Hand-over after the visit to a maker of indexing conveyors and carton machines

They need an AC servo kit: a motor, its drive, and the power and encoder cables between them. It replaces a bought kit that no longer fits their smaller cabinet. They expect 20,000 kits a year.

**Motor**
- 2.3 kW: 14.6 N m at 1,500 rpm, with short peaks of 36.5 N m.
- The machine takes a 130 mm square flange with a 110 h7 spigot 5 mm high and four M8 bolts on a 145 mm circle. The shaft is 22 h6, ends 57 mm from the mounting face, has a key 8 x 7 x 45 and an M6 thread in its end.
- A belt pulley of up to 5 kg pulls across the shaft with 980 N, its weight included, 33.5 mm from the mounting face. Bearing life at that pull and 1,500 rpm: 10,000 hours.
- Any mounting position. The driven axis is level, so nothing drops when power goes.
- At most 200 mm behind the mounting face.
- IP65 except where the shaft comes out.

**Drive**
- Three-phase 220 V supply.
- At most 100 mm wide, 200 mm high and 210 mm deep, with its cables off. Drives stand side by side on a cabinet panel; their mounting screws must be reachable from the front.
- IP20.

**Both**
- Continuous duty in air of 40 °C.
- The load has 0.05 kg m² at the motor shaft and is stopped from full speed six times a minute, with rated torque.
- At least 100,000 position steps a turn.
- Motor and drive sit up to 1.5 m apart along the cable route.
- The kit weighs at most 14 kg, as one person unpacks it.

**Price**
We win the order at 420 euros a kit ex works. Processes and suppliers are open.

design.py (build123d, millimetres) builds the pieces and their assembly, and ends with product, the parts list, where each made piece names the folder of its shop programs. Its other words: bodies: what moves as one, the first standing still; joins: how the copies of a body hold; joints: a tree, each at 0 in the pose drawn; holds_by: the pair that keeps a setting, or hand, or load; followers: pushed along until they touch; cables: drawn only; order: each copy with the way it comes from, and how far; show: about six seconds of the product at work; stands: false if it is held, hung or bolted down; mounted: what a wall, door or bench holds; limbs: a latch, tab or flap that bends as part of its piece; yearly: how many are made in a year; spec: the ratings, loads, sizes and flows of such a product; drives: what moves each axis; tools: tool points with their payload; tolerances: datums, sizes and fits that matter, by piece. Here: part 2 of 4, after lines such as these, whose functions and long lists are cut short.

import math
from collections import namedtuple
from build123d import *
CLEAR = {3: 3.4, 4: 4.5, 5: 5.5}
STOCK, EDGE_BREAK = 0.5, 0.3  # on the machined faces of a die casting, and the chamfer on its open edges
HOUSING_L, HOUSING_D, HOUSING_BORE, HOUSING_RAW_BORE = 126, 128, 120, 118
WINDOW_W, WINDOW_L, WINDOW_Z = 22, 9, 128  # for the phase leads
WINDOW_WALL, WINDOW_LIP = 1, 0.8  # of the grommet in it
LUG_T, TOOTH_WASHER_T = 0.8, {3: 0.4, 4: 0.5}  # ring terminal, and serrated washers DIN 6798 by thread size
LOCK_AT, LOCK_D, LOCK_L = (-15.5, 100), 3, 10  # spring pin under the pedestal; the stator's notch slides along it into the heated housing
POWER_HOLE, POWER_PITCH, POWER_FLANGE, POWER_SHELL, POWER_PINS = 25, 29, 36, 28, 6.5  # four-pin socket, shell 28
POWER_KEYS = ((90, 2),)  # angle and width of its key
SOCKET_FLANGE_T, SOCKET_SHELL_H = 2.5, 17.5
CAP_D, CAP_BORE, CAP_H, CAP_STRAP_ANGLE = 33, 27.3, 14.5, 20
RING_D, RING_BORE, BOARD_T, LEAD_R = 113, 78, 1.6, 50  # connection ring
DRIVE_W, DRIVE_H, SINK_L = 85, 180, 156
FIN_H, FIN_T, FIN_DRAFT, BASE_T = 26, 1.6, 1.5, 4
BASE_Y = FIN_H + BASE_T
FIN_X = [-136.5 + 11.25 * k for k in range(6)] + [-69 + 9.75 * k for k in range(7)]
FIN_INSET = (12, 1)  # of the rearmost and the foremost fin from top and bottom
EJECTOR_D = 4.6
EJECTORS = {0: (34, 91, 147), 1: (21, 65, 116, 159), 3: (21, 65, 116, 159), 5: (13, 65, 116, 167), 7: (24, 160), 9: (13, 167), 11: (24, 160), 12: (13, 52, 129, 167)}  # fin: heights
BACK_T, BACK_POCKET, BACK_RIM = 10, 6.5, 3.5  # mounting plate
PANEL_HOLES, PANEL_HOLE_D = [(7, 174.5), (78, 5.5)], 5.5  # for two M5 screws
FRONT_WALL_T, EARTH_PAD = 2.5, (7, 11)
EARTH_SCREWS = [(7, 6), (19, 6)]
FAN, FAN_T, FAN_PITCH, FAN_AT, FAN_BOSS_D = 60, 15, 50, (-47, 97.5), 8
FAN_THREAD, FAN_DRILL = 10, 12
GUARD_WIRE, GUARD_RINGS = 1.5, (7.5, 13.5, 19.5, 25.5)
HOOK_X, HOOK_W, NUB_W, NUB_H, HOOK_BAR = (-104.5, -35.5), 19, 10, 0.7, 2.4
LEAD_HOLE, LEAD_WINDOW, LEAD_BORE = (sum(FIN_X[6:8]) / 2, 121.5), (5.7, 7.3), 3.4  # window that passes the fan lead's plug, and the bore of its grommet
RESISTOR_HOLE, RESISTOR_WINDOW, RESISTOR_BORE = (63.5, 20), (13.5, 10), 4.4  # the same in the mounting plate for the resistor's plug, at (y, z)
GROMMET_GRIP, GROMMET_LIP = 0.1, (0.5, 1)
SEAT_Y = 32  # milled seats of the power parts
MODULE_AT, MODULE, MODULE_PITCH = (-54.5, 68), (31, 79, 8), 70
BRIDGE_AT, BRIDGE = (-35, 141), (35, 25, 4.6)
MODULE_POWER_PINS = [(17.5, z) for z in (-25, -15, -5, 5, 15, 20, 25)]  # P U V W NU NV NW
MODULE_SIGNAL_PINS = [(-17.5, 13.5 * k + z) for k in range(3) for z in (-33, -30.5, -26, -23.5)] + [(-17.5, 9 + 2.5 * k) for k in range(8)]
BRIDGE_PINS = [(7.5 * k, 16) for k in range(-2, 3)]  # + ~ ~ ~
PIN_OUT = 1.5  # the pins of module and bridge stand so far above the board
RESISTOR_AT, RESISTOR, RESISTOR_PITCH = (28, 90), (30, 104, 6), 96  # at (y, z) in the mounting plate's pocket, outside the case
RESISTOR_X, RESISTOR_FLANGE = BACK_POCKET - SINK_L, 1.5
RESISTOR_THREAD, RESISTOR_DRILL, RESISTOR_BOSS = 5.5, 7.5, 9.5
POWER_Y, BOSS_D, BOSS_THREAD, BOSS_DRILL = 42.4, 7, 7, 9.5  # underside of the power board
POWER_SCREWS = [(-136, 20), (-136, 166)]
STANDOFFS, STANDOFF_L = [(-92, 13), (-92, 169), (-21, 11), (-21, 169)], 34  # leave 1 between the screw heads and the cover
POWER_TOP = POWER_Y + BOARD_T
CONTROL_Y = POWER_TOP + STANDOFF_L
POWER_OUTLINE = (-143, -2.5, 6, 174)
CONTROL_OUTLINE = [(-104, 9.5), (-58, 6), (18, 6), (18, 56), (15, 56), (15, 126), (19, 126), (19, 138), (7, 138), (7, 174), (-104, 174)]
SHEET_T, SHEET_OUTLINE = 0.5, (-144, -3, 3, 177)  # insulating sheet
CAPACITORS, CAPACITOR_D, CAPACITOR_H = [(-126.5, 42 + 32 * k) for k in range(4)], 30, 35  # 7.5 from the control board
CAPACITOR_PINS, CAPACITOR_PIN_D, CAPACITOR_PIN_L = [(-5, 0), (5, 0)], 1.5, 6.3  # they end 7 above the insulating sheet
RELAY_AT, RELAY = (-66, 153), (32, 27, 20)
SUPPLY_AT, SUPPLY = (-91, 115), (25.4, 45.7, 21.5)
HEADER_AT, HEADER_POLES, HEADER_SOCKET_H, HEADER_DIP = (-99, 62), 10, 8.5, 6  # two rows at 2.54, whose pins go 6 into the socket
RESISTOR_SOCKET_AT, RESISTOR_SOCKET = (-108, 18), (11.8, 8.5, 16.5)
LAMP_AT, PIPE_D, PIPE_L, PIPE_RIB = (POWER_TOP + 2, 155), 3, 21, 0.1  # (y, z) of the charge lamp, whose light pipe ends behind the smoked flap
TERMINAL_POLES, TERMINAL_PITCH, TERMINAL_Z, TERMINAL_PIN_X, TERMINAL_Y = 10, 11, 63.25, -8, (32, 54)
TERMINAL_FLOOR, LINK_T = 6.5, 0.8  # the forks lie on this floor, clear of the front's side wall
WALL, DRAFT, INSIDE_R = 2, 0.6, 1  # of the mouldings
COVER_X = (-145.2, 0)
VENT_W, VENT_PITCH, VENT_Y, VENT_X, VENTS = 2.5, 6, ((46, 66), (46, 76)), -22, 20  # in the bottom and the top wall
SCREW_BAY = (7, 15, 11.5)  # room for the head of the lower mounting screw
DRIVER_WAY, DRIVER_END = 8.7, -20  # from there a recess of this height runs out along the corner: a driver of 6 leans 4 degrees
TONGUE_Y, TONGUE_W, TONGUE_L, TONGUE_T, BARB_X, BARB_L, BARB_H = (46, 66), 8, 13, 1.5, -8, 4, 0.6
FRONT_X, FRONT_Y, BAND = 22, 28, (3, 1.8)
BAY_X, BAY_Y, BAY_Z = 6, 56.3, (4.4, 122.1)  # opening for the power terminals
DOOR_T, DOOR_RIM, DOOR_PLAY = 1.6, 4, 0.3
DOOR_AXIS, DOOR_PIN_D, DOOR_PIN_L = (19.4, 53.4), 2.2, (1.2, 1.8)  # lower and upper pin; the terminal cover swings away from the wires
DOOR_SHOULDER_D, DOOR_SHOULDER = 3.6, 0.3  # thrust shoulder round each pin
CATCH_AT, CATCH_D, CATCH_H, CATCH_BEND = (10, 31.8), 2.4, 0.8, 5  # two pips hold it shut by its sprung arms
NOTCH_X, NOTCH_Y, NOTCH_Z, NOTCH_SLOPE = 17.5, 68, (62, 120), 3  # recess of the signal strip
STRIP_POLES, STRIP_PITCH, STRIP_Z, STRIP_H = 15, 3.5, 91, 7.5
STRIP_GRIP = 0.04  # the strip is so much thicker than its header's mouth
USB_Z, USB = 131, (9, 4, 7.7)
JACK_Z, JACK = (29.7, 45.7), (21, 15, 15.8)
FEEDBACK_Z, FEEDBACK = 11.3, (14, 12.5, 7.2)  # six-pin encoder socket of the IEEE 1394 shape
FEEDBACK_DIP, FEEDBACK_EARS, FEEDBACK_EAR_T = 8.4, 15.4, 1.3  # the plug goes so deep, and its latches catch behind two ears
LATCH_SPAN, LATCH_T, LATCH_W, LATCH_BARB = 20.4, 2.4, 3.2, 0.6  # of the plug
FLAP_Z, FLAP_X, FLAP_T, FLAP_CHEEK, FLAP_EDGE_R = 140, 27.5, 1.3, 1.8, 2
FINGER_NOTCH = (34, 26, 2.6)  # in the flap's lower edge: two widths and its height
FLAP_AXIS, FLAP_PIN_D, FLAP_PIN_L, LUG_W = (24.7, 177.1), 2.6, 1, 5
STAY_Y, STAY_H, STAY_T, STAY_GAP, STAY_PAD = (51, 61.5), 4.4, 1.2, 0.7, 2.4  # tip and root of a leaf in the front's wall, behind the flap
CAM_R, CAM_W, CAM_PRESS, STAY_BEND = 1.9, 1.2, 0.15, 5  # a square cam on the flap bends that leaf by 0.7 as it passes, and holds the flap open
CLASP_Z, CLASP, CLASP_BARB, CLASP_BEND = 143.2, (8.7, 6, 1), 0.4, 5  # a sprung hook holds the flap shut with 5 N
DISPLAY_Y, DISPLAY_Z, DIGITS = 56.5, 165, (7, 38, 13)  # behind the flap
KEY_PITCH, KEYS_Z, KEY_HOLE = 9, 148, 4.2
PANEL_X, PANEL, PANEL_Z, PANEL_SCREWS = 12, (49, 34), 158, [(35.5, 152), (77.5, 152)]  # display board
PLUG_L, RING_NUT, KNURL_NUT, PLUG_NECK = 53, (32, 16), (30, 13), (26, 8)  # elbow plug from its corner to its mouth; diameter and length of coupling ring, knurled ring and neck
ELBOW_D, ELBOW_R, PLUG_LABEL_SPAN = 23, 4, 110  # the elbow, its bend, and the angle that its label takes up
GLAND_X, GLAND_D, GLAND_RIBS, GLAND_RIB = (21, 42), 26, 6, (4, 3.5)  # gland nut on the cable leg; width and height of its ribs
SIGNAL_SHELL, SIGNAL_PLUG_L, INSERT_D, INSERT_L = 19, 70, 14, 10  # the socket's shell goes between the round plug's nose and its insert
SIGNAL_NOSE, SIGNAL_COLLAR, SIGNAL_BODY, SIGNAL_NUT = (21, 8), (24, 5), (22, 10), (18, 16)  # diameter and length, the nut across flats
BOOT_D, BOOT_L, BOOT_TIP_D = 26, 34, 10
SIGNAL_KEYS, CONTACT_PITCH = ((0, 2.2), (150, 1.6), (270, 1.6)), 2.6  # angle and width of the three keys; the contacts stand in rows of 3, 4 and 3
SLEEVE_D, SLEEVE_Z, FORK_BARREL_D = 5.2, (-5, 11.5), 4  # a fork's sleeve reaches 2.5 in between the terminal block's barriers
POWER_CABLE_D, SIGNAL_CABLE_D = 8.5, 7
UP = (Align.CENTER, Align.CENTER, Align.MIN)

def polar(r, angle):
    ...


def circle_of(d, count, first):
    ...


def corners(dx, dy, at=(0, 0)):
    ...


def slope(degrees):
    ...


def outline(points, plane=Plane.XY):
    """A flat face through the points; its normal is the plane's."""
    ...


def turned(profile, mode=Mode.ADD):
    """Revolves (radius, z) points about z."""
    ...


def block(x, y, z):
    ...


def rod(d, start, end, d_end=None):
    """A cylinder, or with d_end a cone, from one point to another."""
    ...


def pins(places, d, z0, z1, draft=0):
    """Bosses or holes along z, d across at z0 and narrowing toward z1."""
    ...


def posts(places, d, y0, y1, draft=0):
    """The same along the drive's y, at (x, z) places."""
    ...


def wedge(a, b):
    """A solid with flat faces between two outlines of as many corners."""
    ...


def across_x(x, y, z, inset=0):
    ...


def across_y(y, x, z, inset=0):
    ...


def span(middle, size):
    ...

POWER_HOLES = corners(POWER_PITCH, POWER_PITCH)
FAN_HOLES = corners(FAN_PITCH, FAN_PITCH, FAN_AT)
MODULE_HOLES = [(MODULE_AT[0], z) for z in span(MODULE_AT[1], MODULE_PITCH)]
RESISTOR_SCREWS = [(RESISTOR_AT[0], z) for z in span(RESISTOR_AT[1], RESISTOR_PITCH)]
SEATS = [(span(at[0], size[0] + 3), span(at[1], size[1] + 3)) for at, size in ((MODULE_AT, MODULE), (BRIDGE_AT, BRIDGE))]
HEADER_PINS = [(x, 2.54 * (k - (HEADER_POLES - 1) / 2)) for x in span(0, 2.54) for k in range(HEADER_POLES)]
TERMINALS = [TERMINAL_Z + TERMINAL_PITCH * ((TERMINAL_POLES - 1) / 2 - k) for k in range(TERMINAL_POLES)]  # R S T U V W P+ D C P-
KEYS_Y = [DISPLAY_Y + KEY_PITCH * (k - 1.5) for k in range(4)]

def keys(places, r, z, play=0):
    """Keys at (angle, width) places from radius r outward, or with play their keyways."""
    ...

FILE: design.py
def make_flange_socket(flange, pitch, shell, high, neck, contacts, pin_d, key_places):
    """A round socket on a square flange whose underside is z = 0. Its keys mirror the plug's keyways."""
    with BuildPart() as socket:
        with BuildSketch():
            RectangleRounded(flange, flange, 3)
            with Locations(*corners(pitch, pitch)):
                Circle(1.6, mode=Mode.SUBTRACT)
        extrude(amount=SOCKET_FLANGE_T)
        turned([(0, -8), (neck / 2 - 0.5, -8), (neck / 2, -7.5), (neck / 2, 1), (shell / 2, 1), (shell / 2, high - 0.5), (shell / 2 - 0.5, high), (shell / 2 - 1.8, high), (shell / 2 - 1.8, 4), (0, 4)])
        add(keys([(180 - angle, wide) for angle, wide in key_places], shell / 2 - 3, (4, high - 1)))
        add(pins(contacts, pin_d, -14, high - 4))
    return socket.part


def make_spring_pin():
    """As it sits in its hole, from z = 0 down; free it is 3.4 across."""
    r, wall = LOCK_D / 2 + 0.02, 0.2 * LOCK_D
    with BuildPart() as pin:
        turned([(r - wall, 0), (r - 0.2, 0), (r, -0.6), (r, 0.6 - LOCK_L), (r - 0.2, -LOCK_L), (r - wall, -LOCK_L)])
        add(block(span(0, 0.4), (0, r + 1), (-LOCK_L, 0)), mode=Mode.SUBTRACT)
    return pin.part


def make_tooth_washer(d):
    """Serrated on its rim, as it lies pressed flat."""
    with BuildPart() as washer:
        with BuildSketch():
            Circle(d)
            Circle(0.535 * d, mode=Mode.SUBTRACT)
            with PolarLocations(d, 2 * d + 3):
                Rectangle(0.4 * d, 0.3, mode=Mode.SUBTRACT)
        extrude(amount=TOOTH_WASHER_T[d])
    return washer.part


def make_window_grommet():
    """z = 0 is the underside of its lip."""
    with BuildPart() as grommet:
        for grow, high in ((0.2, -6), (2 * WINDOW_LIP, WINDOW_LIP)):
            with BuildSketch():
                SlotOverall(WINDOW_W + grow, WINDOW_L + grow)
                SlotOverall(WINDOW_W - 2 * WINDOW_WALL, WINDOW_L - 2 * WINDOW_WALL, mode=Mode.SUBTRACT)
            extrude(amount=high)
    return grommet.part


def make_dust_cap():
    """z = 0 is the top of the socket's flange; the strap ends in an eye under one screw."""
    r, top, eye = CAP_D / 2, SOCKET_SHELL_H - SOCKET_FLANGE_T + 2, POWER_HOLES[0]
    side = Plane.XZ.rotated((0, 0, CAP_STRAP_ANGLE))
    with BuildPart() as cap:
        turned([(0, top), (r + 0.7, top), (r + 0.7, top - 1.8), (r, top - 2), (r, top - CAP_H + 1), (r - 1, top - CAP_H), (CAP_BORE / 2, top - CAP_H), (CAP_BORE / 2, top - 2), (0, top - 2)])
        with BuildSketch(side):
            with BuildLine():
                ThreePointArc((r - 1, top - 0.1), (r + 8.5, top / 2), (r + 6, 0))
                Line((r + 6, 0), (r + 3.5, 0))
                ThreePointArc((r + 3.5, 0), (r + 6.5, top / 2), (r - 1, top - 1.9))
                Line((r - 1, top - 1.9), (r - 1, top - 0.1))
            make_face()
        extrude(amount=2.5, both=True)
        with BuildSketch():
            SlotCenterPoint(tuple((a + b) / 2 for a, b in zip(eye, polar(r + 4.5, CAP_STRAP_ANGLE))), eye, 6.6)
            with Locations(eye):
                Circle(1.6, mode=Mode.SUBTRACT)
        extrude(amount=1)
        with BuildSketch(Plane.XY.offset(top - 1.6)):
            with Locations(polar(-r - 1, 38)):
                SlotOverall(12, 8, rotation=38)  # pull tab
        extrude(amount=1.5)
    return cap.part


def make_ring_terminal():
    with BuildPart() as terminal:
        Cylinder(4, LUG_T, align=UP)
        add([block((0, 8), (-1.6, 1.6), (0, LUG_T)), rod(4.2, (6, 0, 2.1), (15, 0, 2.1))])
        Cylinder(2.15, LUG_T, align=UP, mode=Mode.SUBTRACT)
    return terminal.part


def make_label(w, h):
    with BuildPart() as label:
        with BuildSketch():
            RectangleRounded(w, h, 1)
        extrude(amount=0.15)
    return label.part


def make_rating_label():
    """Lies on the housing's round flank."""
    with BuildPart() as label:
        revolve(outline(corners(0.15, 30, (HOUSING_D / 2 + 0.075, 0)), Plane.XZ), Axis.Z, 42)
    return label.part


def make_cap_screw(d, length):
    head = {4: 7, 5: 8.5}[d]
    with BuildPart() as screw:
        turned([(0, -length), (0.38 * d, -length), (d / 2, 0.12 * d - length), (d / 2, 0), (head / 2, 0), (head / 2, 0.9 * d), (head / 2 - 0.4, d), (0, d)])
        with BuildSketch(Plane.XY.offset(d)):
            RegularPolygon((d - 1) / 2, 6, major_radius=False)
        extrude(amount=-0.55 * d, mode=Mode.SUBTRACT)
    return screw.part


def make_pan_screw(d, length):
    head, high = {2.2: (4.2, 1.8), 3: (5.6, 2.4), 4: (8, 3.1)}[d]
    with BuildPart() as screw:
        turned([(0, -length), (0.38 * d, -length), (d / 2, 0.12 * d - length), (d / 2, 0), (head / 2, 0), (head / 2, 0.45 * high), (0.42 * head, 0.8 * high), (0.29 * head, high), (0, high)])
        with BuildSketch(Plane.XY.offset(high)):
            Rectangle(0.52 * head, 0.13 * head)
            Rectangle(0.13 * head, 0.52 * head)
        extrude(amount=-0.6 * high, mode=Mode.SUBTRACT)
    return screw.part


# ---------------------------------------------------------------- drive: heat sink
def fin_inset(x):
    return FIN_INSET[0] + (FIN_INSET[1] - FIN_INSET[0]) * (x - FIN_X[0]) / (FIN_X[-1] - FIN_X[0])


def back_pocket():
    with BuildPart() as pocket:
        with BuildSketch(Plane.YZ.offset(-SINK_L)) as field:
            with Locations((DRIVE_W / 2, DRIVE_H / 2)):
                Rectangle(DRIVE_W - 2 * BACK_RIM, DRIVE_H - 2 * BACK_RIM - 1)
            with Locations(*PANEL_HOLES):
                Rectangle(11, 11, mode=Mode.SUBTRACT)
            fillet(field.vertices(), 2)
        extrude(amount=BACK_POCKET, taper=4)
    return pocket.part


def plug_window(size, depth):
    """A cored window that narrows from z = 0 down."""
    with BuildPart(mode=Mode.PRIVATE) as window:
        with BuildSketch():
            RectangleRounded(*size, 1)
        extrude(amount=-depth, taper=2)
    return window.part


LEAD_PLACE = Pos(LEAD_HOLE[0], FIN_H, LEAD_HOLE[1]) * Rot(90, 0, 0)  # mouths of the two windows
RESISTOR_PLACE = Plane((RESISTOR_X, *RESISTOR_HOLE), x_dir=(0, 1, 0), z_dir=(-1, 0, 0)).location


def plug_windows():
    return [LEAD_PLACE * plug_window(LEAD_WINDOW, BASE_T), RESISTOR_PLACE * plug_window(RESISTOR_WINDOW, BACK_T - BACK_POCKET + 0.5)]


def heat_sink_casting():
    grow, whole = FIN_H * slope(FIN_DRAFT), (0, DRIVE_H)
    back, lean = -SINK_L + BACK_T, FIN_H * slope(1)
    with BuildPart() as sink:
        add(wedge(across_y(FIN_H, (-SINK_L, 0), whole), across_y(BASE_Y, (-SINK_L, 0), (0.05, DRIVE_H - 0.05))))
        for y, top in ((0, lean), (DRIVE_W, 2 * lean)):  # mounting plate
            add(wedge(across_y(FIN_H, (-SINK_L, back + lean), whole), across_y(y, (-SINK_L, back + lean - top), (top, DRIVE_H - top))))
        add(wedge(across_y(FIN_H, (-FRONT_WALL_T - grow, 0), whole), across_y(0, (-FRONT_WALL_T, 0), (lean, DRIVE_H - lean))))
        add(wedge(across_y(FIN_H, (1 - EARTH_PAD[0] - grow, 1), (0, EARTH_PAD[1] + grow)), across_y(0, (1 - EARTH_PAD[0], 1), (lean, EARTH_PAD[1]))))
        with BuildPart():
            for k, x in enumerate(FIN_X):
                ends = (fin_inset(x), DRIVE_H - fin_inset(x))
                add(wedge(across_y(FIN_H, span(x, FIN_T), ends, -grow), across_y(0, span(x, FIN_T), ends)))
            add(posts([(FIN_X[k], z) for k, heights in EJECTORS.items() for z in heights], EJECTOR_D + 2 * lean, FIN_H, 0, 1))
            fan = (span(FAN_AT[0], FAN + 0.6), span(FAN_AT[1], FAN + 0.8))
            add(wedge(across_y(FAN_T, *fan), across_y(-1, fan[0], span(FAN_AT[1], FAN + 2))), mode=Mode.SUBTRACT)
        add(posts(FAN_HOLES, FAN_BOSS_D + 0.6, FIN_H, FAN_T, 1.6))
        for x, z in SEATS:
            add(wedge(across_y(BASE_Y, x, z, -0.2), across_y(SEAT_Y + STOCK, x, z)))
        add(posts(POWER_SCREWS + STANDOFFS, BOSS_D + 0.7, BASE_Y, POWER_Y, 1.6))
        add([rod(BOSS_D, (RESISTOR_X, *p), (RESISTOR_X + RESISTOR_BOSS, *p)) for p in RESISTOR_SCREWS])
        add(plug_windows(), mode=Mode.SUBTRACT)
        # notches for the cover's hooks, each round a nub with a lead-in
        for x in HOOK_X:
            for edge, way in ((0, 1), (DRIVE_H, -1)):
                floor = edge + way * WALL
                with BuildPart(mode=Mode.SUBTRACT):
                    add(wedge([(a, FIN_H, z) for a, z in corners(HOOK_W + 0.6, 2 * WALL, (x, edge))], [(a, BASE_Y, z) for a, z in corners(HOOK_W + 1, 2 * WALL + 0.4, (x, edge))]))
                    rise = (floor - way * (NUB_H + 0.2), floor + way * 0.1)
                    add(wedge(*[[(x + i * w / 2, y, z) for i, z in ((-1, floor + way), (1, floor + way), (1, top), (-1, top))] for y, top, w in zip((FIN_H, BASE_Y - 0.4), rise, (NUB_W, NUB_W - 0.4))]), mode=Mode.SUBTRACT)
        add(back_pocket(), mode=Mode.SUBTRACT)
        add([rod(PANEL_HOLE_D + 0.9, (-SINK_L, y, z), (back + 1, y, z), PANEL_HOLE_D - 0.1) for y, z in PANEL_HOLES], mode=Mode.SUBTRACT)
    return sink.part


def make_heat_sink():
    with BuildPart() as sink:
        add(heat_sink_casting())
        add([block((x[0] - 1, x[1] + 1), (SEAT_Y, SEAT_Y + 1), (z[0] - 1, z[1] + 1)) for x, z in SEATS], mode=Mode.SUBTRACT)
        add(posts(MODULE_HOLES, 4, SEAT_Y, FIN_H) + posts([BRIDGE_AT], 3, SEAT_Y, FIN_H), mode=Mode.SUBTRACT)
        add([rod(d, (RESISTOR_X, *p), (RESISTOR_X + depth, *p)) for p in RESISTOR_SCREWS for d, depth in ((3, RESISTOR_THREAD), (2.5, RESISTOR_DRILL))], mode=Mode.SUBTRACT)
        bosses = POWER_SCREWS + STANDOFFS
        add(posts(bosses, 3, POWER_Y, POWER_Y - BOSS_THREAD) + posts(bosses, 2.5, POWER_Y, POWER_Y - BOSS_DRILL), mode=Mode.SUBTRACT)
        add(posts(FAN_HOLES, 4, FAN_T, FAN_T + FAN_THREAD) + posts(FAN_HOLES, 3.3, FAN_T, FAN_T + FAN_DRILL), mode=Mode.SUBTRACT)
        add([rod(4, (1, y, z), (-EARTH_PAD[0], y, z)) for y, z in EARTH_SCREWS], mode=Mode.SUBTRACT)
    return sink.part


def make_insulating_sheet():
    x0, x1, z0, z1 = SHEET_OUTLINE
    with BuildPart() as sheet:
        with BuildSketch():
            with Locations(((x0 + x1) / 2, -(z0 + z1) / 2)):
                RectangleRounded(x1 - x0, z1 - z0, 2)
            for x, z in SEATS:
                with Locations((sum(x) / 2, -sum(z) / 2)):
                    RectangleRounded(x[1] - x[0] + 1.5, z[1] - z[0] + 1.5, 0.5, mode=Mode.SUBTRACT)
            with Locations(*[(x, -z) for x, z in POWER_SCREWS + STANDOFFS + [LEAD_HOLE]]):
                Circle(BOSS_D / 2 + 0.6, mode=Mode.SUBTRACT)
            with Locations(*[(RESISTOR_X, -z) for _, z in RESISTOR_SCREWS]):
                RectangleRounded(2 * RESISTOR_BOSS + 1, BOSS_D, 0.5, mode=Mode.SUBTRACT)
        extrude(amount=SHEET_T)
    return sheet.part


# ---------------------------------------------------------------- drive: mouldings
def both_ends(z):
    """A range of heights at the drive's foot, and its mirror at the top."""
    return [z, (DRIVE_H - z[1], DRIVE_H - z[0])]


def driver_way(wall):
    """Side view of the recess along the corner in front of the lower mounting screw, or of the wall round it."""
    (dx, _, dz), x = SCREW_BAY, COVER_X[0]
    fall = DRIVER_WAY / (DRIVER_END - x - dx - 2)
    return [(x - 6, -1), (x - 6, dz + wall), (x + dx + 0.7 * wall, dz + wall), (x + dx + 2 + 0.7 * wall, DRIVER_WAY + wall), (DRIVER_END + 8, wall - 8 * fall), (DRIVER_END + 8, -1)]


def driver_recess():
    with BuildPart(mode=Mode.PRIVATE) as recess:
        add(wedge([(x, DRIVE_W - SCREW_BAY[1] + z * slope(DRAFT), z) for x, z in driver_way(0)], [(x, DRIVE_W + 1, z) for x, z in driver_way(0)]))
        fillet(recess.edges().filter_by(lambda e: e.center().Y < DRIVE_W - SCREW_BAY[1] + 1 and e.center().Z > 1 and e.center().X > COVER_X[0] - 5), INSIDE_R)
    return recess.part


def drive_cover_room():
    """What lies between the cover's three walls."""
    x, lean = (COVER_X[0] - 5, 5), (DRIVE_W - WALL - FIN_H) * slope(DRAFT)
    with BuildPart() as room:
        add(wedge(across_y(FIN_H - 6, x, (WALL - 0.26, DRIVE_H - WALL + 0.26)), across_y(DRIVE_W - WALL, x, (WALL - 0.2 + lean, DRIVE_H - WALL + 0.2 - lean))))
        add(wedge(*[[(a + draft, y, b + draft) for a, b in driver_way(WALL)] for y, draft in ((DRIVE_W - SCREW_BAY[1] - WALL, 0), (DRIVE_W, 0.2))]), mode=Mode.SUBTRACT)
        fillet(room.edges().group_by(Axis.Y)[-1].filter_by(lambda e: x[0] + 1 < e.center().X < x[1] - 1), INSIDE_R)
    return room.part


def drive_cover_openings():
    """Vents and the windows of the snaps in the top and bottom walls."""
    cuts = []
    for z, vent in zip(both_ends((-1, WALL + 0.6)), VENT_Y):
        cuts += [block(span(VENT_X - VENT_PITCH * k, VENT_W), vent, z) for k in range(VENTS)]
        cuts += [block((BARB_X - BARB_L - 0.5, BARB_X + 0.1), span(y, TONGUE_W + 0.6), z) for y in TONGUE_Y]
        cuts += [block(span(x, NUB_W + 0.6), (FIN_H - 0.1, BASE_Y + 0.2), z) for x in HOOK_X]
    return cuts


def make_drive_cover():
    with BuildPart() as cover:
        add(block(COVER_X, (BASE_Y + 0.1, DRIVE_W), (0, DRIVE_H)))
        fillet(cover.edges().filter_by(Axis.X).group_by(Axis.Y)[-1], 1.5)
        add([block(span(x, HOOK_W), (FIN_H - 0.1 - HOOK_BAR, BASE_Y + 1), z) for x in HOOK_X for z in both_ends((0, WALL))])
        add(drive_cover_room(), mode=Mode.SUBTRACT)
        add(driver_recess(), mode=Mode.SUBTRACT)
        add(drive_cover_openings(), mode=Mode.SUBTRACT)
    return cover.part


def strip_recess(grow):
    """The recess of the signal strip, or with grow the wall round it."""
    y, far = NOTCH_Y - grow, DRIVE_W + 2
    rise = NOTCH_SLOPE / (FRONT_X - NOTCH_X)
    floor, top = NOTCH_X - grow, FRONT_X + 1
    z0, z1 = NOTCH_Z[0] - 0.6 * grow, NOTCH_Z[1] + 0.6 * grow
    return wedge(across_x(floor, (y, far), (z0, z1)), across_x(top, (y - 0.2, far), (z0 - rise * (top - floor), z1 + rise * (top - floor))))


def terminal_bay():
    """The opening at the front left corner that the terminal cover fills."""
    lean = (FRONT_X + 1 - BAY_X) * slope(DRAFT)
    with BuildPart() as bay:
        add(wedge(across_x(BAY_X, (FRONT_Y - 3, BAY_Y), BAY_Z), across_x(FRONT_X + 1, (FRONT_Y - 3, BAY_Y), BAY_Z, -lean)))
        for z, way, length in zip(BAY_Z, (1, -1), DOOR_PIN_L):
            add(pins([DOOR_AXIS], DOOR_SHOULDER_D, z - way, z + way * DOOR_SHOULDER) + pins([DOOR_AXIS], DOOR_PIN_D, z, z + way * length, 2), mode=Mode.SUBTRACT)
            add(rod(CATCH_D + 1.2, (*CATCH_AT, z - way * 0.3), (*CATCH_AT, z + way * CATCH_H), CATCH_D - 1), mode=Mode.SUBTRACT)
    return bay.part


STAY_Z = (FLAP_AXIS[1] - STAY_H, FLAP_AXIS[1])


def drive_front_room():
    """The hollow of the front, less the walls and bosses that stand in it."""
    deep, y, z = FRONT_X - WALL, (FRONT_Y + WALL, DRIVE_W - WALL), (WALL, DRIVE_H - WALL)
    rim = CATCH_AT[0] - 2.5
    with BuildPart() as room:
        add(wedge(across_x(0, y, z), across_x(deep, y, z, deep * slope(DRAFT))))
        add(strip_recess(WALL), mode=Mode.SUBTRACT)
        around = ((FRONT_Y, BAY_Y + 1.8), (0, BAY_Z[1] + 1.8))
        add(wedge(across_x(rim, *around), across_x(deep + 1, *around, -0.15)), mode=Mode.SUBTRACT)
        fillet(room.edges().filter_by(lambda e: e.center().X > 1), INSIDE_R)
        add([rod(4.6, (PANEL_X + BOARD_T, b, c), (deep + 1, b, c), 4.8) for b, c in PANEL_SCREWS], mode=Mode.SUBTRACT)
        add([rod(1.8, (PANEL_X, b, c), (deep + 0.4, b, c), 1.65) for b, c in PANEL_SCREWS])
        add(block((deep - INSIDE_R, FRONT_X - STAY_T), STAY_Y, STAY_Z))
    return room.part


def drive_front_openings():
    """Windows for the sockets, the digits, the keys, the charge lamp and the flap's hook, and the slits round the leaf."""
    x, top = (FRONT_X - WALL - 0.5, FRONT_X + 1), CONTROL_Y + 0.6
    jacks = (JACK_Z[0] - JACK[2] / 2 - 0.3, JACK_Z[1] + JACK[2] / 2 + 0.3)
    hook, slit = span(DISPLAY_Y, CLASP[1] + 1), (STAY_Y[0] - STAY_GAP, STAY_Y[1])
    return [block(x, (CONTROL_Y - USB[1] - 1, top), span(USB_Z, USB[2] + 1.2)),
            block((NOTCH_X - WALL - 0.5, NOTCH_X + 1), (CONTROL_Y - STRIP_H - 0.5, top), span(STRIP_Z, STRIP_POLES * STRIP_PITCH + 2.4)),
            block(x, (CONTROL_Y - JACK[1] - 0.7, top), jacks),
            block(x, (CONTROL_Y - FEEDBACK[1] - 0.6, top), span(FEEDBACK_Z, FEEDBACK[2] + 1.2)),
            block(x, span(CONTROL_Y - FEEDBACK[1] / 2, LATCH_SPAN + 2 * LATCH_BARB + 0.4), span(FEEDBACK_Z, LATCH_W + 0.8)),  # the plug's latches can spread in it
            wedge(across_x(FRONT_X - WALL, hook, (CLASP_Z - 0.1, CLASP_Z + 1.9)), across_x(FRONT_X, hook, (CLASP_Z - 0.8, CLASP_Z + 2))),
            rod(PIPE_D, (x[0], *LAMP_AT), (x[1], *LAMP_AT)),
            block(x, span(DISPLAY_Y, DIGITS[1] + 1), span(DISPLAY_Z, DIGITS[2] + 1)),
            block(x, slit, (DISPLAY_Z, STAY_Z[0])), block(x, slit, (STAY_Z[1], STAY_Z[1] + STAY_GAP)), block(x, (slit[0], STAY_Y[0]), STAY_Z),
            *[rod(KEY_HOLE, (x[0], y, KEYS_Z), (x[1], y, KEYS_Z)) for y in KEYS_Y]]


FLAP_Y = (FRONT_Y + 0.25, DRIVE_W - 0.25)
LUGS = [(FLAP_Y[0] + FLAP_CHEEK + 0.2, 1), (FLAP_Y[1] - FLAP_CHEEK - 0.2, -1)]  # outer face of each hinge lug, and the way to its inner face


def flap_cam():
    """A square about the flap's axis: the leaf's pad lies on its back when the flap is shut, and on its top when it is open."""
    (ax, az), y = FLAP_AXIS, span(STAY_Y[0] + STAY_PAD / 2, CAM_W)
    z = (az - CAM_R, az + CAM_R + CAM_PRESS)
    with BuildPart(mode=Mode.PRIVATE) as cam:
        add(wedge(across_x(ax - CAM_R, y, z), across_x(FLAP_X - FLAP_T + 0.2, y, z, -0.04)))
        fillet(cam.edges().filter_by(Axis.Y).group_by(Axis.X)[0], 0.5)
    return cam.part


def make_drive_front():
    y, z = (FRONT_Y, DRIVE_W), (0, DRIVE_H)
    ax, az = FLAP_AXIS
    with BuildPart() as front:
        add(wedge(across_x(0, y, z), across_x(FRONT_X, y, z, FRONT_X * slope(DRAFT))))
        chamfer(front.edges().group_by(Axis.X)[-1], 0.6)
        add(wedge(across_x(0, (FRONT_Y - BAND[1], FRONT_Y + 1), (EARTH_PAD[1] + 1, DRIVE_H)), across_x(BAND[0], (FRONT_Y - BAND[1], FRONT_Y + 1), (EARTH_PAD[1] + 1, DRIVE_H), BAND[0] * slope(DRAFT))))
        add(drive_front_room(), mode=Mode.SUBTRACT)
        add([strip_recess(0), terminal_bay(), *drive_front_openings()], mode=Mode.SUBTRACT)
        # sprung tongues whose barbs catch in the cover
        for middle in TONGUE_Y:
            for edge, way in ((0, 1), (DRIVE_H, -1)):
                back, face = WALL + 0.4, WALL + 0.4 + TONGUE_T
                side = [(0, back), (BARB_X, back), (BARB_X, WALL - BARB_H), (BARB_X - 1, WALL - BARB_H), (BARB_X - BARB_L, back + 0.1), (-TONGUE_L, back + 0.1), (-TONGUE_L, face - 0.2), (0, face)]
                extrude(outline([(a, edge + way * b) for a, b in side], Plane.XZ.offset(-middle)), TONGUE_W / 2, both=True)
                root = (span(middle, TONGUE_W), sorted((edge + way * (WALL - 0.5), edge + way * face)))
                add(wedge(across_x(0, *root), across_x(FRONT_X - 1, *root, -0.25)))
        # lugs and pins of the display flap, with a lead-in; its top edge stops on the pads above them
        r = FLAP_PIN_D / 2
        for face, way in LUGS:
            lug, tip = sorted((face, face + way * LUG_W)), face - way * FLAP_PIN_L
            add([wedge(across_x(FRONT_X - 1, lug, (az - 3 * r, az + r)), across_x(ax, lug, (az - r, az + r))), block((FRONT_X - 1, FRONT_X), lug, (az, DRIVE_H - 0.25))])
            with BuildPart():
                add(rod(FLAP_PIN_D, (ax, face + way * LUG_W, az), (ax, tip, az)))
                extrude(outline([(ax + 0.3, tip), (ax + r, tip), (ax + r, face - way * 0.2)], Plane.XY.offset(az)), r, both=True, mode=Mode.SUBTRACT)
        add(block((FRONT_X, ax - CAM_R), (STAY_Y[0], STAY_Y[0] + STAY_PAD), (az - STAY_PAD, az)))
    return front.part


def display_flap_room():
    inner, hinge = (FLAP_Y[0] + FLAP_CHEEK, FLAP_Y[1] - FLAP_CHEEK), (FLAP_AXIS[1] - 2 * FLAP_PIN_D, DRIVE_H + 1)
    with BuildPart() as room:
        add(wedge(across_x(FRONT_X, inner, (FLAP_Z + FLAP_T, DRIVE_H + 1)), across_x(FLAP_X - FLAP_T, inner, (FLAP_Z + FLAP_T + 1.2, DRIVE_H + 1), 0.05)))
        fillet(room.edges().filter_by(lambda e: e.center().X > FRONT_X + 1 and e.center().Z < DRIVE_H), FLAP_T / 2)
        add(wedge(across_x(FRONT_X, inner, hinge), across_x(FLAP_X - FLAP_T, inner, hinge, 0.05)))  # square beside the hinge lugs
    return room.part

def make_display_flap():
    ax, az = FLAP_AXIS
    r = ax - FRONT_X - 0.15
    with BuildPart() as flap:
        with BuildSketch(Plane.XZ.offset(-FLAP_Y[0])):
            with BuildLine():
                Polyline((ax - r, az), (FRONT_X, az - 3), (FRONT_X, FLAP_Z), (FRONT_X + 1.5, FLAP_Z + 0.1), (FLAP_X, FLAP_Z + 2), (FLAP_X, az + r - 0.1), (ax, az + r))
                RadiusArc((ax, az + r), (ax - r, az), -r)
            make_face()
        extrude(amount=FLAP_Y[0] - FLAP_Y[1])
        with BuildPart(mode=Mode.INTERSECT) as plan:
            add(wedge(across_x(FRONT_X - 1, FLAP_Y, (0, 200)), across_x(FLAP_X, FLAP_Y, (0, 200), 0.1)))
            fillet(plan.edges().filter_by(Axis.Z).group_by(Axis.X)[-1], FLAP_EDGE_R)
        add(display_flap_room(), mode=Mode.SUBTRACT)
        wide, narrow, high = FINGER_NOTCH
        notch = [(DISPLAY_Y + side * w / 2, z) for side, w, z in ((-1, wide, FLAP_Z), (1, wide, FLAP_Z), (1, narrow, FLAP_Z + high), (-1, narrow, FLAP_Z + high))]
        add(wedge([(FRONT_X, y, z) for y, z in notch], [(FLAP_X, y, z + 0.06) for y, z in notch]), mode=Mode.SUBTRACT)
        # the hook catches behind the front's wall
        (length, wide, thick), root, catch, barb = CLASP, FLAP_X - FLAP_T, FRONT_X - WALL, CLASP_Z - 0.1 - CLASP_BARB
        side = [(root, CLASP_Z - 0.06), (catch + 0.15, CLASP_Z), (catch - 0.6, barb), (catch - 0.9, barb), (root - length, CLASP_Z + 0.3), (root - length, CLASP_Z + 0.8 * thick), (root, CLASP_Z + thick)]
        extrude(outline(side, Plane.XZ.offset(-DISPLAY_Y)), wide / 2, both=True)
        add(rod(FLAP_PIN_D + 0.2, (ax, FRONT_Y, az), (ax, DRIVE_W, az)), mode=Mode.SUBTRACT)
        add(flap_cam())
    return flap.part


DOOR_Y = (FRONT_Y + 0.3, BAY_Y - DOOR_PLAY)
DOOR_Z = (BAY_Z[0] + DOOR_PLAY, BAY_Z[1] - DOOR_PLAY)


def make_terminal_cover():
    (ax, ay), (cx, cy) = DOOR_AXIS, CATCH_AT
    r, eye, back = FRONT_X - ax, cy - DOOR_Y[0], FRONT_X - DOOR_T
    with BuildPart() as door:
        with BuildSketch(Plane.XY.offset(DOOR_Z[0])):  # the plate, rounded about the hinge
            with Locations(DOOR_AXIS):
                Circle(r)
            with Locations((back, ay)):
                Rectangle(DOOR_T, r, align=Align.MIN, mode=Mode.INTERSECT)
                Rectangle(DOOR_T, ay - DOOR_Y[0], align=(Align.MIN, Align.MAX))
        extrude(amount=DOOR_Z[1] - DOOR_Z[0])
        rim = (DOOR_Z[0] + 2 * DOOR_T, DOOR_Z[1] - 2 * DOOR_T)  # ends short of the sprung arms; the wires leave behind it
        add(wedge(across_x(back, (DOOR_Y[0], DOOR_Y[0] + DOOR_T), rim), across_x(FRONT_X - DOOR_RIM, (DOOR_Y[0], DOOR_Y[0] + DOOR_T), rim, 0.1)))
        for z in (DOOR_Z[0], DOOR_Z[1] - DOOR_T):  # a hinge eye and a sprung arm at each end
            with BuildSketch(Plane.XY.offset(z)):
                Polygon((cx, cy - eye), (FRONT_X, cy - eye), (FRONT_X, cy + eye + 2), (cx, cy + eye), align=None)
                Polygon((ax, ay - r), (FRONT_X, ay - r - 1), (FRONT_X, ay), (ax, ay), align=None)
                for at, outside in ((CATCH_AT, eye), (DOOR_AXIS, r)):
                    with Locations(at):
                        Circle(outside)
            extrude(amount=DOOR_T)
            add(pins([CATCH_AT], CATCH_D + 0.2, z, z + DOOR_T) + pins([DOOR_AXIS], DOOR_PIN_D + 0.2, z, z + DOOR_T), mode=Mode.SUBTRACT)
        # draft on the arms
        add(wedge(across_x(cx - eye, (DOOR_Y[0], DRIVE_W), DOOR_Z), across_x(FRONT_X + 0.1, (DOOR_Y[0], DRIVE_W), (DOOR_Z[0] + 0.15, DOOR_Z[1] - 0.15))), mode=Mode.INTERSECT)
        between = (DOOR_Z[0] + DOOR_T - 0.15, DOOR_Z[1] - DOOR_T + 0.15)
        add(wedge(across_x(cx - eye, (0, ay - r - 2), between), across_x(FRONT_X - DOOR_RIM, (0, ay - r - 2), between, 0.15)), mode=Mode.SUBTRACT)
    return door.part


# ---------------------------------------------------------------- drive: boards. A board's z points to its parts
def power_xy(at):
    """A place (x, z) of the drive on the power board or the insulating sheet."""
    return (at[0], -at[1])


def panel_xy(at):
    """A place (y, z) of the drive on the display board."""
    return (at[0] - DISPLAY_Y, at[1] - PANEL_Z)


def make_board(points, holes):
    with BuildPart() as board:
        with BuildSketch() as shape:
            add(outline(points))
            fillet(shape.vertices(), 1)
            for at, d in holes:
                with Locations(at):
                    Circle(d / 2, mode=Mode.SUBTRACT)
        extrude(amount=BOARD_T)
    return board.part


POWER_EDGE = [power_xy((POWER_OUTLINE[i], POWER_OUTLINE[j])) for i, j in ((0, 2), (1, 2), (1, 3), (0, 3))]
POWER_MOUNTS = [(power_xy(p), 3.2) for p in POWER_SCREWS + STANDOFFS]
POWER_CUTOUTS = [(power_xy(p), d) for p, d in [*[(h, 10) for h in MODULE_HOLES], (BRIDGE_AT, 8), (LEAD_HOLE, 8.5)]]  # for the screws of module and bridge, and the fan lead's plug
CONTROL_MOUNTS = [(p, 3.2) for p in STANDOFFS]
PANEL_MOUNTS = [(panel_xy(p), 2.4) for p in PANEL_SCREWS]
PANEL_CUTOUT = (panel_xy(LAMP_AT), PIPE_D + 0.4)


def pins_at(at, places):
    """Where the pins of a part on the power board lie in the drive."""
    return [(at[0] + x, at[1] - y) for x, y in places]


# Holes for the heavy pins: places and drill
TERMINAL_HOLES = ([(TERMINAL_PIN_X, z) for z in TERMINALS], 2.4)
MODULE_PIN_HOLES = (pins_at(MODULE_AT, MODULE_POWER_PINS), 2)
MODULE_SIGNAL_HOLES = (pins_at(MODULE_AT, MODULE_SIGNAL_PINS), 1.2)
BRIDGE_PIN_HOLES = (pins_at(BRIDGE_AT, BRIDGE_PINS), 1.6)
CAPACITOR_HOLES = ([p for at in CAPACITORS for p in pins_at(at, CAPACITOR_PINS)], 2)
RELAY_HOLES = (pins_at(RELAY_AT, [(3.2, 9.4), (5.74, -8.4)]), 1.6)
RESISTOR_SOCKET_HOLES = (pins_at(RESISTOR_SOCKET_AT, [(-3.96, 0), (3.96, 0)]), 1.7)
SUPPLY_HOLES = (pins_at(SUPPLY_AT, [(-1.5, -19.25), (9.25, -19.25), (9.25, 19.25), (1.25, 19.25)]), 1.5)
HEAVY_HOLES = [TERMINAL_HOLES, MODULE_PIN_HOLES, MODULE_SIGNAL_HOLES, BRIDGE_PIN_HOLES, CAPACITOR_HOLES, RELAY_HOLES, RESISTOR_SOCKET_HOLES, SUPPLY_HOLES]


def make_power_board():
    return make_board(POWER_EDGE, POWER_MOUNTS + POWER_CUTOUTS + [(power_xy(p), d) for places, d in HEAVY_HOLES for p in places])


def make_control_board():
    return make_board(CONTROL_OUTLINE, CONTROL_MOUNTS)


def make_display_board():
    return make_board(corners(*PANEL), [*PANEL_MOUNTS, PANEL_CUTOUT])


# ---------------------------------------------------------------- drive: bought parts, each standing on z = 0
def make_power_module():
    w, l, t = MODULE
    with BuildPart() as module:
        with BuildSketch():
            RectangleRounded(w, l, 2)
            with Locations((0, -MODULE_PITCH / 2), (0, MODULE_PITCH / 2)):
                Circle(CLEAR[4] / 2, mode=Mode.SUBTRACT)
        extrude(amount=t)
        for places, wide in ((MODULE_POWER_PINS, 1.6), (MODULE_SIGNAL_PINS, 0.6)):
            add([block(span(x, 0.6), span(y, wide), (4, POWER_TOP + PIN_OUT - SEAT_Y)) for x, y in places] + [block(span(x * 0.93, 3), span(y, wide), (4, 4.6)) for x, y in places])
    return module.part


def make_bridge():
    with BuildPart() as bridge:
        Box(*BRIDGE, align=UP)
        Cylinder(CLEAR[3] / 2, BRIDGE[2], align=UP, mode=Mode.SUBTRACT)
        add([block(span(x, 1), span(y, 0.7), (2.5, POWER_TOP + PIN_OUT - SEAT_Y)) for x, y in BRIDGE_PINS] + [block(span(x, 1), (BRIDGE[1] / 2 - 1, y), (2.5, 3.2)) for x, y in BRIDGE_PINS])
    return bridge.part


def make_braking_resistor():
    w, l, t = RESISTOR
    with BuildPart() as resistor:
        Box(w, l, RESISTOR_FLANGE, align=UP)
        Box(w, l - 18, t, align=UP)
        add(pins([(0, y) for y in span(0, RESISTOR_PITCH)], CLEAR[3], 0, t), mode=Mode.SUBTRACT)
    return resistor.part


def make_capacitor():
    with BuildPart() as can:
        Cylinder(CAPACITOR_D / 2, CAPACITOR_H, align=UP)
        fillet(can.edges().filter_by(GeomType.CIRCLE), 1.2)
        add(pins(CAPACITOR_PINS, CAPACITOR_PIN_D, 0, -CAPACITOR_PIN_L))
    return can.part


def make_case(size):
    with BuildPart() as case:
        Box(*size, align=UP)
        chamfer(case.edges().group_by(Axis.Z)[-1], 0.4)
    return case.part


def make_grommet(window, bore, wall):
    """Slit, so that it goes onto the leads once their plug is through the window. z = 0 is the underside of its lip."""
    (w, l), (lip, lip_t) = window, GROMMET_LIP
    with BuildPart() as grommet:
        add(plug_window((w + GROMMET_GRIP, l + GROMMET_GRIP), wall))
        with BuildSketch():
            RectangleRounded(w + 2 * lip, l + 2 * lip, 1 + lip)
        extrude(amount=lip_t)
        add(pins([(0, 0)], bore, -wall, lip_t) + [block(span(0, 0.2), (0, l), (-wall, lip_t))], mode=Mode.SUBTRACT)
    return grommet.part


def make_light_pipe():
    """z = 0 is the underside of its head; four crush ribs grip in the wall."""
    r = PIPE_D / 2
    with BuildPart() as pipe:
        turned([(0, -PIPE_L), (r - 0.3, -PIPE_L), (r - 0.1, 0.5 - PIPE_L), (r - 0.1, 0), (r + 0.4, 0), (r, 0.6), (0, 0.6)])
        for turn in range(0, 360, 90):
            revolve(outline([(r - 0.2, -WALL - 2), (r + PIPE_RIB, -WALL - 0.5), (r + PIPE_RIB, 0), (r - 0.2, 0)], Plane.XZ.rotated((0, 0, turn))), Axis.Z, 20)
    return pipe.part


def make_stacking_header():
    mouth = STANDOFF_L - HEADER_SOCKET_H
    with BuildPart() as header:
        Box(5.1, 2.54 * HEADER_POLES, 2.5, align=UP)
        add(block(span(0, 5.1), span(0, 2.54 * HEADER_POLES), (mouth - 3, mouth - 0.5)))
        add([block(span(x, 0.64), span(y, 0.64), (1, mouth + HEADER_DIP)) for x, y in HEADER_PINS])
    return header.part


def make_stacking_socket():
    with BuildPart() as socket:
        Box(5.1, 2.54 * HEADER_POLES, HEADER_SOCKET_H, align=UP)
        add([block(span(x, 1), span(y, 1), (1, HEADER_SOCKET_H)) for x, y in HEADER_PINS], mode=Mode.SUBTRACT)
    return socket.part


def make_standoff():
    with BuildPart() as standoff:
        with BuildSketch():
            RegularPolygon(2.75, 6, major_radius=False)
        extrude(amount=STANDOFF_L)
        add(pins([(0, 0)], 3, 0, -6))
        add(pins([(0, 0)], 3, STANDOFF_L, STANDOFF_L - 7), mode=Mode.SUBTRACT)
    return standoff.part


def make_terminal_block():
    """In the drive's own coordinates: ten screws that face the front, between barriers."""
    (y0, y1), seat = TERMINAL_Y, TERMINAL_FLOOR + LINK_T
    z = span(TERMINAL_Z, TERMINAL_POLES * TERMINAL_PITCH + 1)
    with BuildPart() as strip:
        add([block((-2, TERMINAL_FLOOR), TERMINAL_Y, z), block((TERMINAL_PIN_X - 4, 0), (POWER_TOP, y1), z), block((0, 15), (y1 - 8, y1), z)])
        add([block((0, 15), TERMINAL_Y, span(z[0] + 0.5 + TERMINAL_PITCH * k, 1)) for k in range(TERMINAL_POLES + 1)])
        add(block((TERMINAL_FLOOR, seat), (y0, y0 + 12), (TERMINALS[7], TERMINALS[6])), mode=Mode.SUBTRACT)  # slit for the link
        add([rod(d, (x, y0 + 8, c), (seat + 3.1, y0 + 8, c)) for c in TERMINALS for d, x in ((4, TERMINAL_FLOOR - 0.5), (7.4, seat))])
        add([block((seat + 1.7, seat + 4), span(y0 + 8, a), span(c, b)) for c in TERMINALS for a, b in ((4.4, 1), (1, 4.4))], mode=Mode.SUBTRACT)
    return strip.part


def make_terminal_link():
    """Bridges P+ and D under their screws, behind the barriers' ends and out of a finger's reach."""
    y, x = TERMINAL_Y[0] + 8, (TERMINAL_FLOOR, TERMINAL_FLOOR + LINK_T)
    with BuildPart() as link:
        add(block(x, (y - 6, y + 4), (TERMINALS[7] - 3.5, TERMINALS[6] + 3.5)))
        add([rod(4.1, (x[0], y, c), (x[1], y, c)) for c in TERMINALS[6:8]], mode=Mode.SUBTRACT)
    return link.part


def make_port(size, mouth):
    """A socket that opens toward +x and ends at x = 0."""
    deep, high, wide = size
    with BuildPart() as port:
        add(block((-deep, 0), span(0, wide), (0, high)))
        add(block((-0.6 * deep, 0), span(0, mouth[1]), span(high / 2, mouth[0])), mode=Mode.SUBTRACT)
        add(block((-deep, -1.5), span(0, 0.45 * mouth[1]), span(high / 2, 0.45 * mouth[0])))
    return port.part


def make_feedback_socket():
    """Opens toward +x and ends at x = 0; two cut corners key the plug."""
    deep, high, wide = FEEDBACK
    with BuildPart() as socket:
        add([block((-deep, 0), span(0, wide), (0, high)), block((-FEEDBACK_EAR_T, 0), span(0, LATCH_W), span(high / 2, FEEDBACK_EARS))])
        with BuildPart(mode=Mode.SUBTRACT) as mouth:
            add(block((-FEEDBACK_DIP, 0), span(0, 6), span(high / 2, 11.4)))
            chamfer(mouth.edges().filter_by(Axis.X).group_by(Axis.Z)[0], 1.5)
        add(block((-deep, -1.6), span(0, 2.2), span(high / 2 + 0.5, 7.4)))  # tongue
    return socket.part


def make_network_jack():
    deep, high, wide = JACK
    with BuildPart() as jack:
        add(block((-deep, 0), span(0, wide), (0, high)))
        add([block((-14, 0), span(0, 11.8), (1.8, 8.8)), block((-14, 0), span(0, 6.2), (8, 10.6)), block((-14, 0), span(0, 4), (8, 12.4))], mode=Mode.SUBTRACT)  # 8P8C
    return jack.part


def make_strip_header():
    with BuildPart() as header:
        add(block((-9, 0), span(0, STRIP_POLES * STRIP_PITCH + 1.4), (0, STRIP_H)))
        add(block((-7, 0), span(0, STRIP_POLES * STRIP_PITCH), (0.8, STRIP_H - 0.8)), mode=Mode.SUBTRACT)
    return header.part


def make_strip_plug():
    ways = [STRIP_PITCH * (k - (STRIP_POLES - 1) / 2) for k in range(STRIP_POLES)]
    with BuildPart() as plug:
        add([block((-7, 1), span(0, STRIP_POLES * STRIP_PITCH), span(STRIP_H / 2, STRIP_H - 1.6 + STRIP_GRIP)), block((0, 12.5), span(0, STRIP_POLES * STRIP_PITCH + 0.6), (0.3, 9))])
        add([block((7, 12.5), span(y, 2.4), (1.3, 4.3)) for y in ways] + [block((10.5, 12.5), span(y, 2), (5.6, 7.4)) for y in ways], mode=Mode.SUBTRACT)  # wire entries and release slots
    return plug.part


def make_digits():
    t, w, h = DIGITS
    with BuildPart() as digits:
        Box(w, h, t, align=UP)
        with BuildSketch(Plane.XY.offset(t)):
            with GridLocations(w / 5, 0, 5, 1):
                Rectangle(5, 9.4)
                with Locations((0, 2.15), (0, -2.15)):
                    Rectangle(3.2, 3.3, mode=Mode.SUBTRACT)
        extrude(amount=-0.2, mode=Mode.SUBTRACT)
    return digits.part


def make_tact_switch():
    with BuildPart() as switch:
        Box(6, 6, 3.6, align=UP)
        Cylinder(1.7, 9.5, align=UP)
    return switch.part


FAN_BORE, FAN_HUB, FAN_ARM = 57, 29, 2.4


def make_fan_frame():
    """The outlet face with the struts is z = 0."""
    with BuildPart() as frame:
        with BuildSketch():
            RectangleRounded(FAN, FAN, 4)
            Circle(FAN_BORE / 2, mode=Mode.SUBTRACT)
            with Locations(*corners(FAN_PITCH, FAN_PITCH)):
                Circle(2.15, mode=Mode.SUBTRACT)
        extrude(amount=FAN_T)
        with BuildSketch():
            Circle(FAN_HUB / 2)
            with PolarLocations((FAN_BORE + FAN_HUB) / 4, 3, 5):
                Rectangle((FAN_BORE - FAN_HUB) / 2 + 2, 3.8)
        extrude(amount=FAN_ARM)
    return frame.part


def make_fan_rotor():
    low, high, tip = FAN_ARM + 0.4, FAN_T - 0.5, FAN_BORE / 2 - 0.8
    with BuildPart() as blade:
        for r, lean in ((FAN_HUB / 2 - 1.6, 48), (tip + 2, 28)):
            c, s = polar(1, lean)
            half = 0.47 * (high - low - 0.8) / s
            with BuildSketch(Plane((r, 0, (low + high) / 2), (0, c, s), (1, 0, 0))):
                with BuildLine():
                    ThreePointArc((-half, 0), (0, 0.14 * half + 0.9), (half, 0))
                    ThreePointArc((half, 0), (0, 0.14 * half), (-half, 0))
                make_face()
        loft()
        add(pins([(0, 0)], 2 * tip, low, high), mode=Mode.INTERSECT)
    with BuildPart() as rotor:
        add(pins([(0, 0)], FAN_HUB, low, high))
        fillet(rotor.edges().group_by(Axis.Z)[-1], 1.2)
        with PolarLocations(0, 7):
            add(blade.part)
    return rotor.part


def make_fan_guard():
    """Four rings under two V-shaped wires, whose ends are cranked down to eyes on z = 0."""
    r, e, apex = GUARD_WIRE / 2, FAN_PITCH / 2, 2
    high = 3 * r - 0.2
    with BuildPart() as guard:
        with Locations((0, 0, r + 0.1)):
            for ring in GUARD_RINGS:
                Torus(ring, r)
        for x, y in corners(2, 2):
            tip, knee, eye = (0, y * apex, high), (x * (e - 5), y * (e - 4.6), high), (x * (e - 2.2), y * (e - 2.1), r + 0.05)
            add([rod(GUARD_WIRE - 0.1, tip, knee), rod(GUARD_WIRE - 0.2, knee, eye)])
            with Locations(tip, knee):
                Sphere(r + 0.03)
            with Locations((x * e, y * e, 0)):
                add(make_eye())
    return guard.part


def make_eye():
    with BuildPart(mode=Mode.PRIVATE) as eye:
        turned([(2.2, 0.3), (2.5, 0), (3.6, 0), (4, 0.4), (4, GUARD_WIRE - 0.4), (3.6, GUARD_WIRE), (2.5, GUARD_WIRE), (2.2, GUARD_WIRE - 0.3)])
    return eye.part


# ---------------------------------------------------------------- cable ends, each along z
def flutes(d, z0, z1, count, wide):
    return [rod(wide, (*p, z0), (*p, z1)) for p in circle_of(d, count, 5)]


def make_power_plug():
    """Elbow plug: the coupling ring points along z, the cable leaves along x."""
    (ring, ring_l), (knurl, knurl_l), (neck, neck_l) = [(d / 2, length) for d, length in (RING_NUT, KNURL_NUT, PLUG_NECK)]
    ring_z, r, (nut, end), (rib_w, rib_h) = PLUG_L - ring_l, ELBOW_D / 2, GLAND_X, GLAND_RIB
    knurl_z, bore, insert, floor = ring_z - 1 - knurl_l, POWER_SHELL / 2 + 0.1, POWER_SHELL / 2 - 2, PLUG_L - 14
    with BuildPart() as gland:
        turned([(0, nut), (GLAND_D / 2 - 0.8, nut), (GLAND_D / 2, nut + 0.8), (GLAND_D / 2, end - 1.5), (GLAND_D / 2 - 1.5, end), (POWER_CABLE_D / 2 + 3, end), (POWER_CABLE_D / 2 + 2, end + 1), (0, end + 1)])
        for k in range(GLAND_RIBS):
            side = [(r, nut + 2), (GLAND_D / 2, nut + 2), (GLAND_D / 2 + rib_h - 1, nut + 7), (GLAND_D / 2 + rib_h, end - 3), (GLAND_D / 2 + 1, end - 0.5), (r, end - 0.5)]
            extrude(outline(side, Plane.XZ.rotated((0, 0, 360 * k / GLAND_RIBS))), rib_w / 2, both=True)
    with BuildPart() as plug:
        with BuildSketch(Plane.XY.offset(ELBOW_R)):
            Circle(r)
            split(bisect_by=Plane.YZ.offset(ELBOW_R), keep=Keep.BOTTOM)
        revolve(axis=Axis((ELBOW_R, 0, ELBOW_R), (0, -1, 0)), revolution_arc=90)
        add([rod(ELBOW_D, (ELBOW_R, 0, 0), (nut, 0, 0)), Rot(0, 90, 0) * gland.part])
        turned([(0, ELBOW_R), (r, ELBOW_R), (r, knurl_z - neck_l), (neck - 0.6, knurl_z - neck_l), (neck, knurl_z - neck_l + 0.6), (neck, knurl_z), (knurl - 1.2, knurl_z), (knurl - 0.4, knurl_z + 1),
                (knurl - 0.4, knurl_z + 4), (knurl, knurl_z + 4.4), (knurl, ring_z - 1), (neck, ring_z - 1), (neck, ring_z), (ring - 2, ring_z), (ring - 0.5, ring_z + 2), (ring - 0.5, ring_z + 6), (ring, ring_z + 7),
                (ring, PLUG_L - 1), (ring - 1, PLUG_L), (bore, PLUG_L), (bore, floor), (insert, floor), (insert, PLUG_L - 3.5), (0, PLUG_L - 3.5)])
        add(flutes(2 * knurl + 0.6, knurl_z + 4, ring_z, 36, 1.3) + flutes(2 * ring + 6.8, ring_z + 6, PLUG_L - 3, 8, 8), mode=Mode.SUBTRACT)
        add(pins(circle_of(2 * POWER_PINS, 4, 0), 3.1, floor + 1, PLUG_L) + keys(POWER_KEYS, insert - 1.2, (floor, PLUG_L), 0.3), mode=Mode.SUBTRACT)
    return plug.part


def make_signal_plug():
    """Straight plug: a gland nut under the boot, the body, and the coupling collar with its nose."""
    (nose, nose_l), (collar, collar_l), (body, body_l) = [(d / 2, length) for d, length in (SIGNAL_NOSE, SIGNAL_COLLAR, SIGNAL_BODY)]
    end, bore = SIGNAL_PLUG_L, SIGNAL_SHELL / 2 + 0.1
    nose_z = end - nose_l
    collar_z = nose_z - collar_l
    body_z = collar_z - body_l
    with BuildPart() as plug:
        turned([(0, body_z - 1), (bore, body_z - 1), (bore, body_z), (body - 0.6, body_z), (body, body_z + 0.6), (body, collar_z), (collar - 0.6, collar_z), (collar, collar_z + 0.6), (collar, nose_z - 1.5),
                (collar - 1, nose_z), (nose, nose_z), (nose, end - 0.6), (nose - 0.6, end), (bore, end), (bore, end - INSERT_L), (0, end - INSERT_L)])
        with BuildSketch(Plane.XY.offset(body_z - 1)):
            RegularPolygon(SIGNAL_NUT[0] / 2, 6, major_radius=False)
            Circle(nose, mode=Mode.INTERSECT)
        extrude(amount=-SIGNAL_NUT[1])
    return plug.part


SIGNAL_CONTACTS = [(CONTACT_PITCH * row * math.sin(math.radians(60)), CONTACT_PITCH * (k - (count - 1) / 2)) for row, count in ((-1, 3), (0, 4), (1, 3)) for k in range(count)]


def make_signal_insert():
    z = (SIGNAL_PLUG_L - INSERT_L, SIGNAL_PLUG_L)
    with BuildPart() as insert:
        add(pins([(0, 0)], INSERT_D, *z))
        add(pins(SIGNAL_CONTACTS, 1.2, z[0] + 2, z[1]) + keys(SIGNAL_KEYS, INSERT_D / 2 - 1.3, z, 0.3), mode=Mode.SUBTRACT)
    return insert.part


def make_signal_boot():
    r, tip, floor = BOOT_D / 2, BOOT_TIP_D / 2, SIGNAL_PLUG_L - SIGNAL_NOSE[1] - SIGNAL_COLLAR[1] - SIGNAL_BODY[1] - 1 - SIGNAL_NUT[1]
    with BuildPart() as boot:
        with BuildSketch(Plane.XZ):
            with BuildLine():
                Spline((tip, 0), (r, BOOT_L - 12), tangents=((0.3, 1), (0, 1)))
                Polyline((r, BOOT_L - 12), (r, BOOT_L), (SIGNAL_NOSE[0] / 2, BOOT_L), (SIGNAL_NOSE[0] / 2, floor), (0, floor), (0, 0), (tip, 0))
            make_face()
        revolve(axis=Axis.Z)
    return boot.part


def make_feedback_plug():
    """Flat plug for the drive's encoder socket, with a latch on each side that rocks on a web; a pinch at its tail opens it."""
    outer = LATCH_SPAN / 2
    inner, barb, catch = outer - LATCH_T, FEEDBACK_EARS / 2 - LATCH_BARB, 43 - FEEDBACK_DIP + FEEDBACK_EAR_T + 0.2
    latch = [(outer, 19), (outer, 38), (inner, 38), (barb, catch + 0.4), (barb, catch), (inner, catch), (inner, 28), (inner - 1, 28), (inner - 1, 26.5), (inner, 26.5), (inner, 19)]
    with BuildPart() as plug:
        side = [(9.5, 0), (9.5, 9), (8, 11), (8, 15), (9.5, 17), (9.5, 33)]
        extrude(outline(side + [(-x, z) for x, z in side[::-1]], Plane.XZ), 5.5, both=True)
        chamfer(plug.edges().filter_by(Plane.XZ).filter_by(lambda e: abs(e.center().Y) > 5), 0.8)
        for way in (1, -1):
            add(block(sorted((way * (inner - 0.9), way * outer)), span(0, LATCH_W + 0.6), (18.5, 33)), mode=Mode.SUBTRACT)
            extrude(outline([(way * x, z) for x, z in latch], Plane.XZ), LATCH_W / 2, both=True)
        add([block((-6.5, 6.5), y, (20, 27)) for y in ((-6, -5.1), (5.1, 6))], mode=Mode.SUBTRACT)
    return plug.part


def make_feedback_nose():
    with BuildPart() as nose:
        add(block((-5.6, 5.6), (-2.9, 2.9), (33, 43)))
        chamfer(nose.edges().filter_by(Axis.Z).group_by(Axis.X)[0], 1.6)
        add(block((-3.4, 4.4), (-1.2, 1.2), (36, 43)), mode=Mode.SUBTRACT)
    return nose.part


def make_fork_terminal():
    end = SLEEVE_Z[1]
    with BuildPart() as fork:
        add([rod(FORK_BARREL_D, (0, 0, 0), (0, 0, end)), block((-1.5, 1.5), (-2.6, -1), (end, end + 1)), block((-3.3, 3.3), (-2.6, -1.8), (end, 22))])
        add([block((-2.1, 2.1), (-3, 0), (17, 22)), rod(4.2, (0, -3, 17), (0, 0, 17))], mode=Mode.SUBTRACT)
    return fork.part


def make_fork_sleeve():
    """Covers the barrel and laps the core's insulation."""
    r, bore, (start, end) = SLEEVE_D / 2, FORK_BARREL_D / 2, SLEEVE_Z
    with BuildPart() as sleeve:
        turned([(bore - 0.2, start), (r, start), (r, end), (bore, end), (bore, 0), (bore - 0.2, 0)])
    return sleeve.part


def make_plug_label():
    """Lies round the elbow's cable leg, along z."""
    with BuildPart() as label:
        revolve(outline(corners(0.15, 9, (ELBOW_D / 2 + 0.075, 0)), Plane.XZ), Axis.Z, PLUG_LABEL_SPAN)
    return label.part
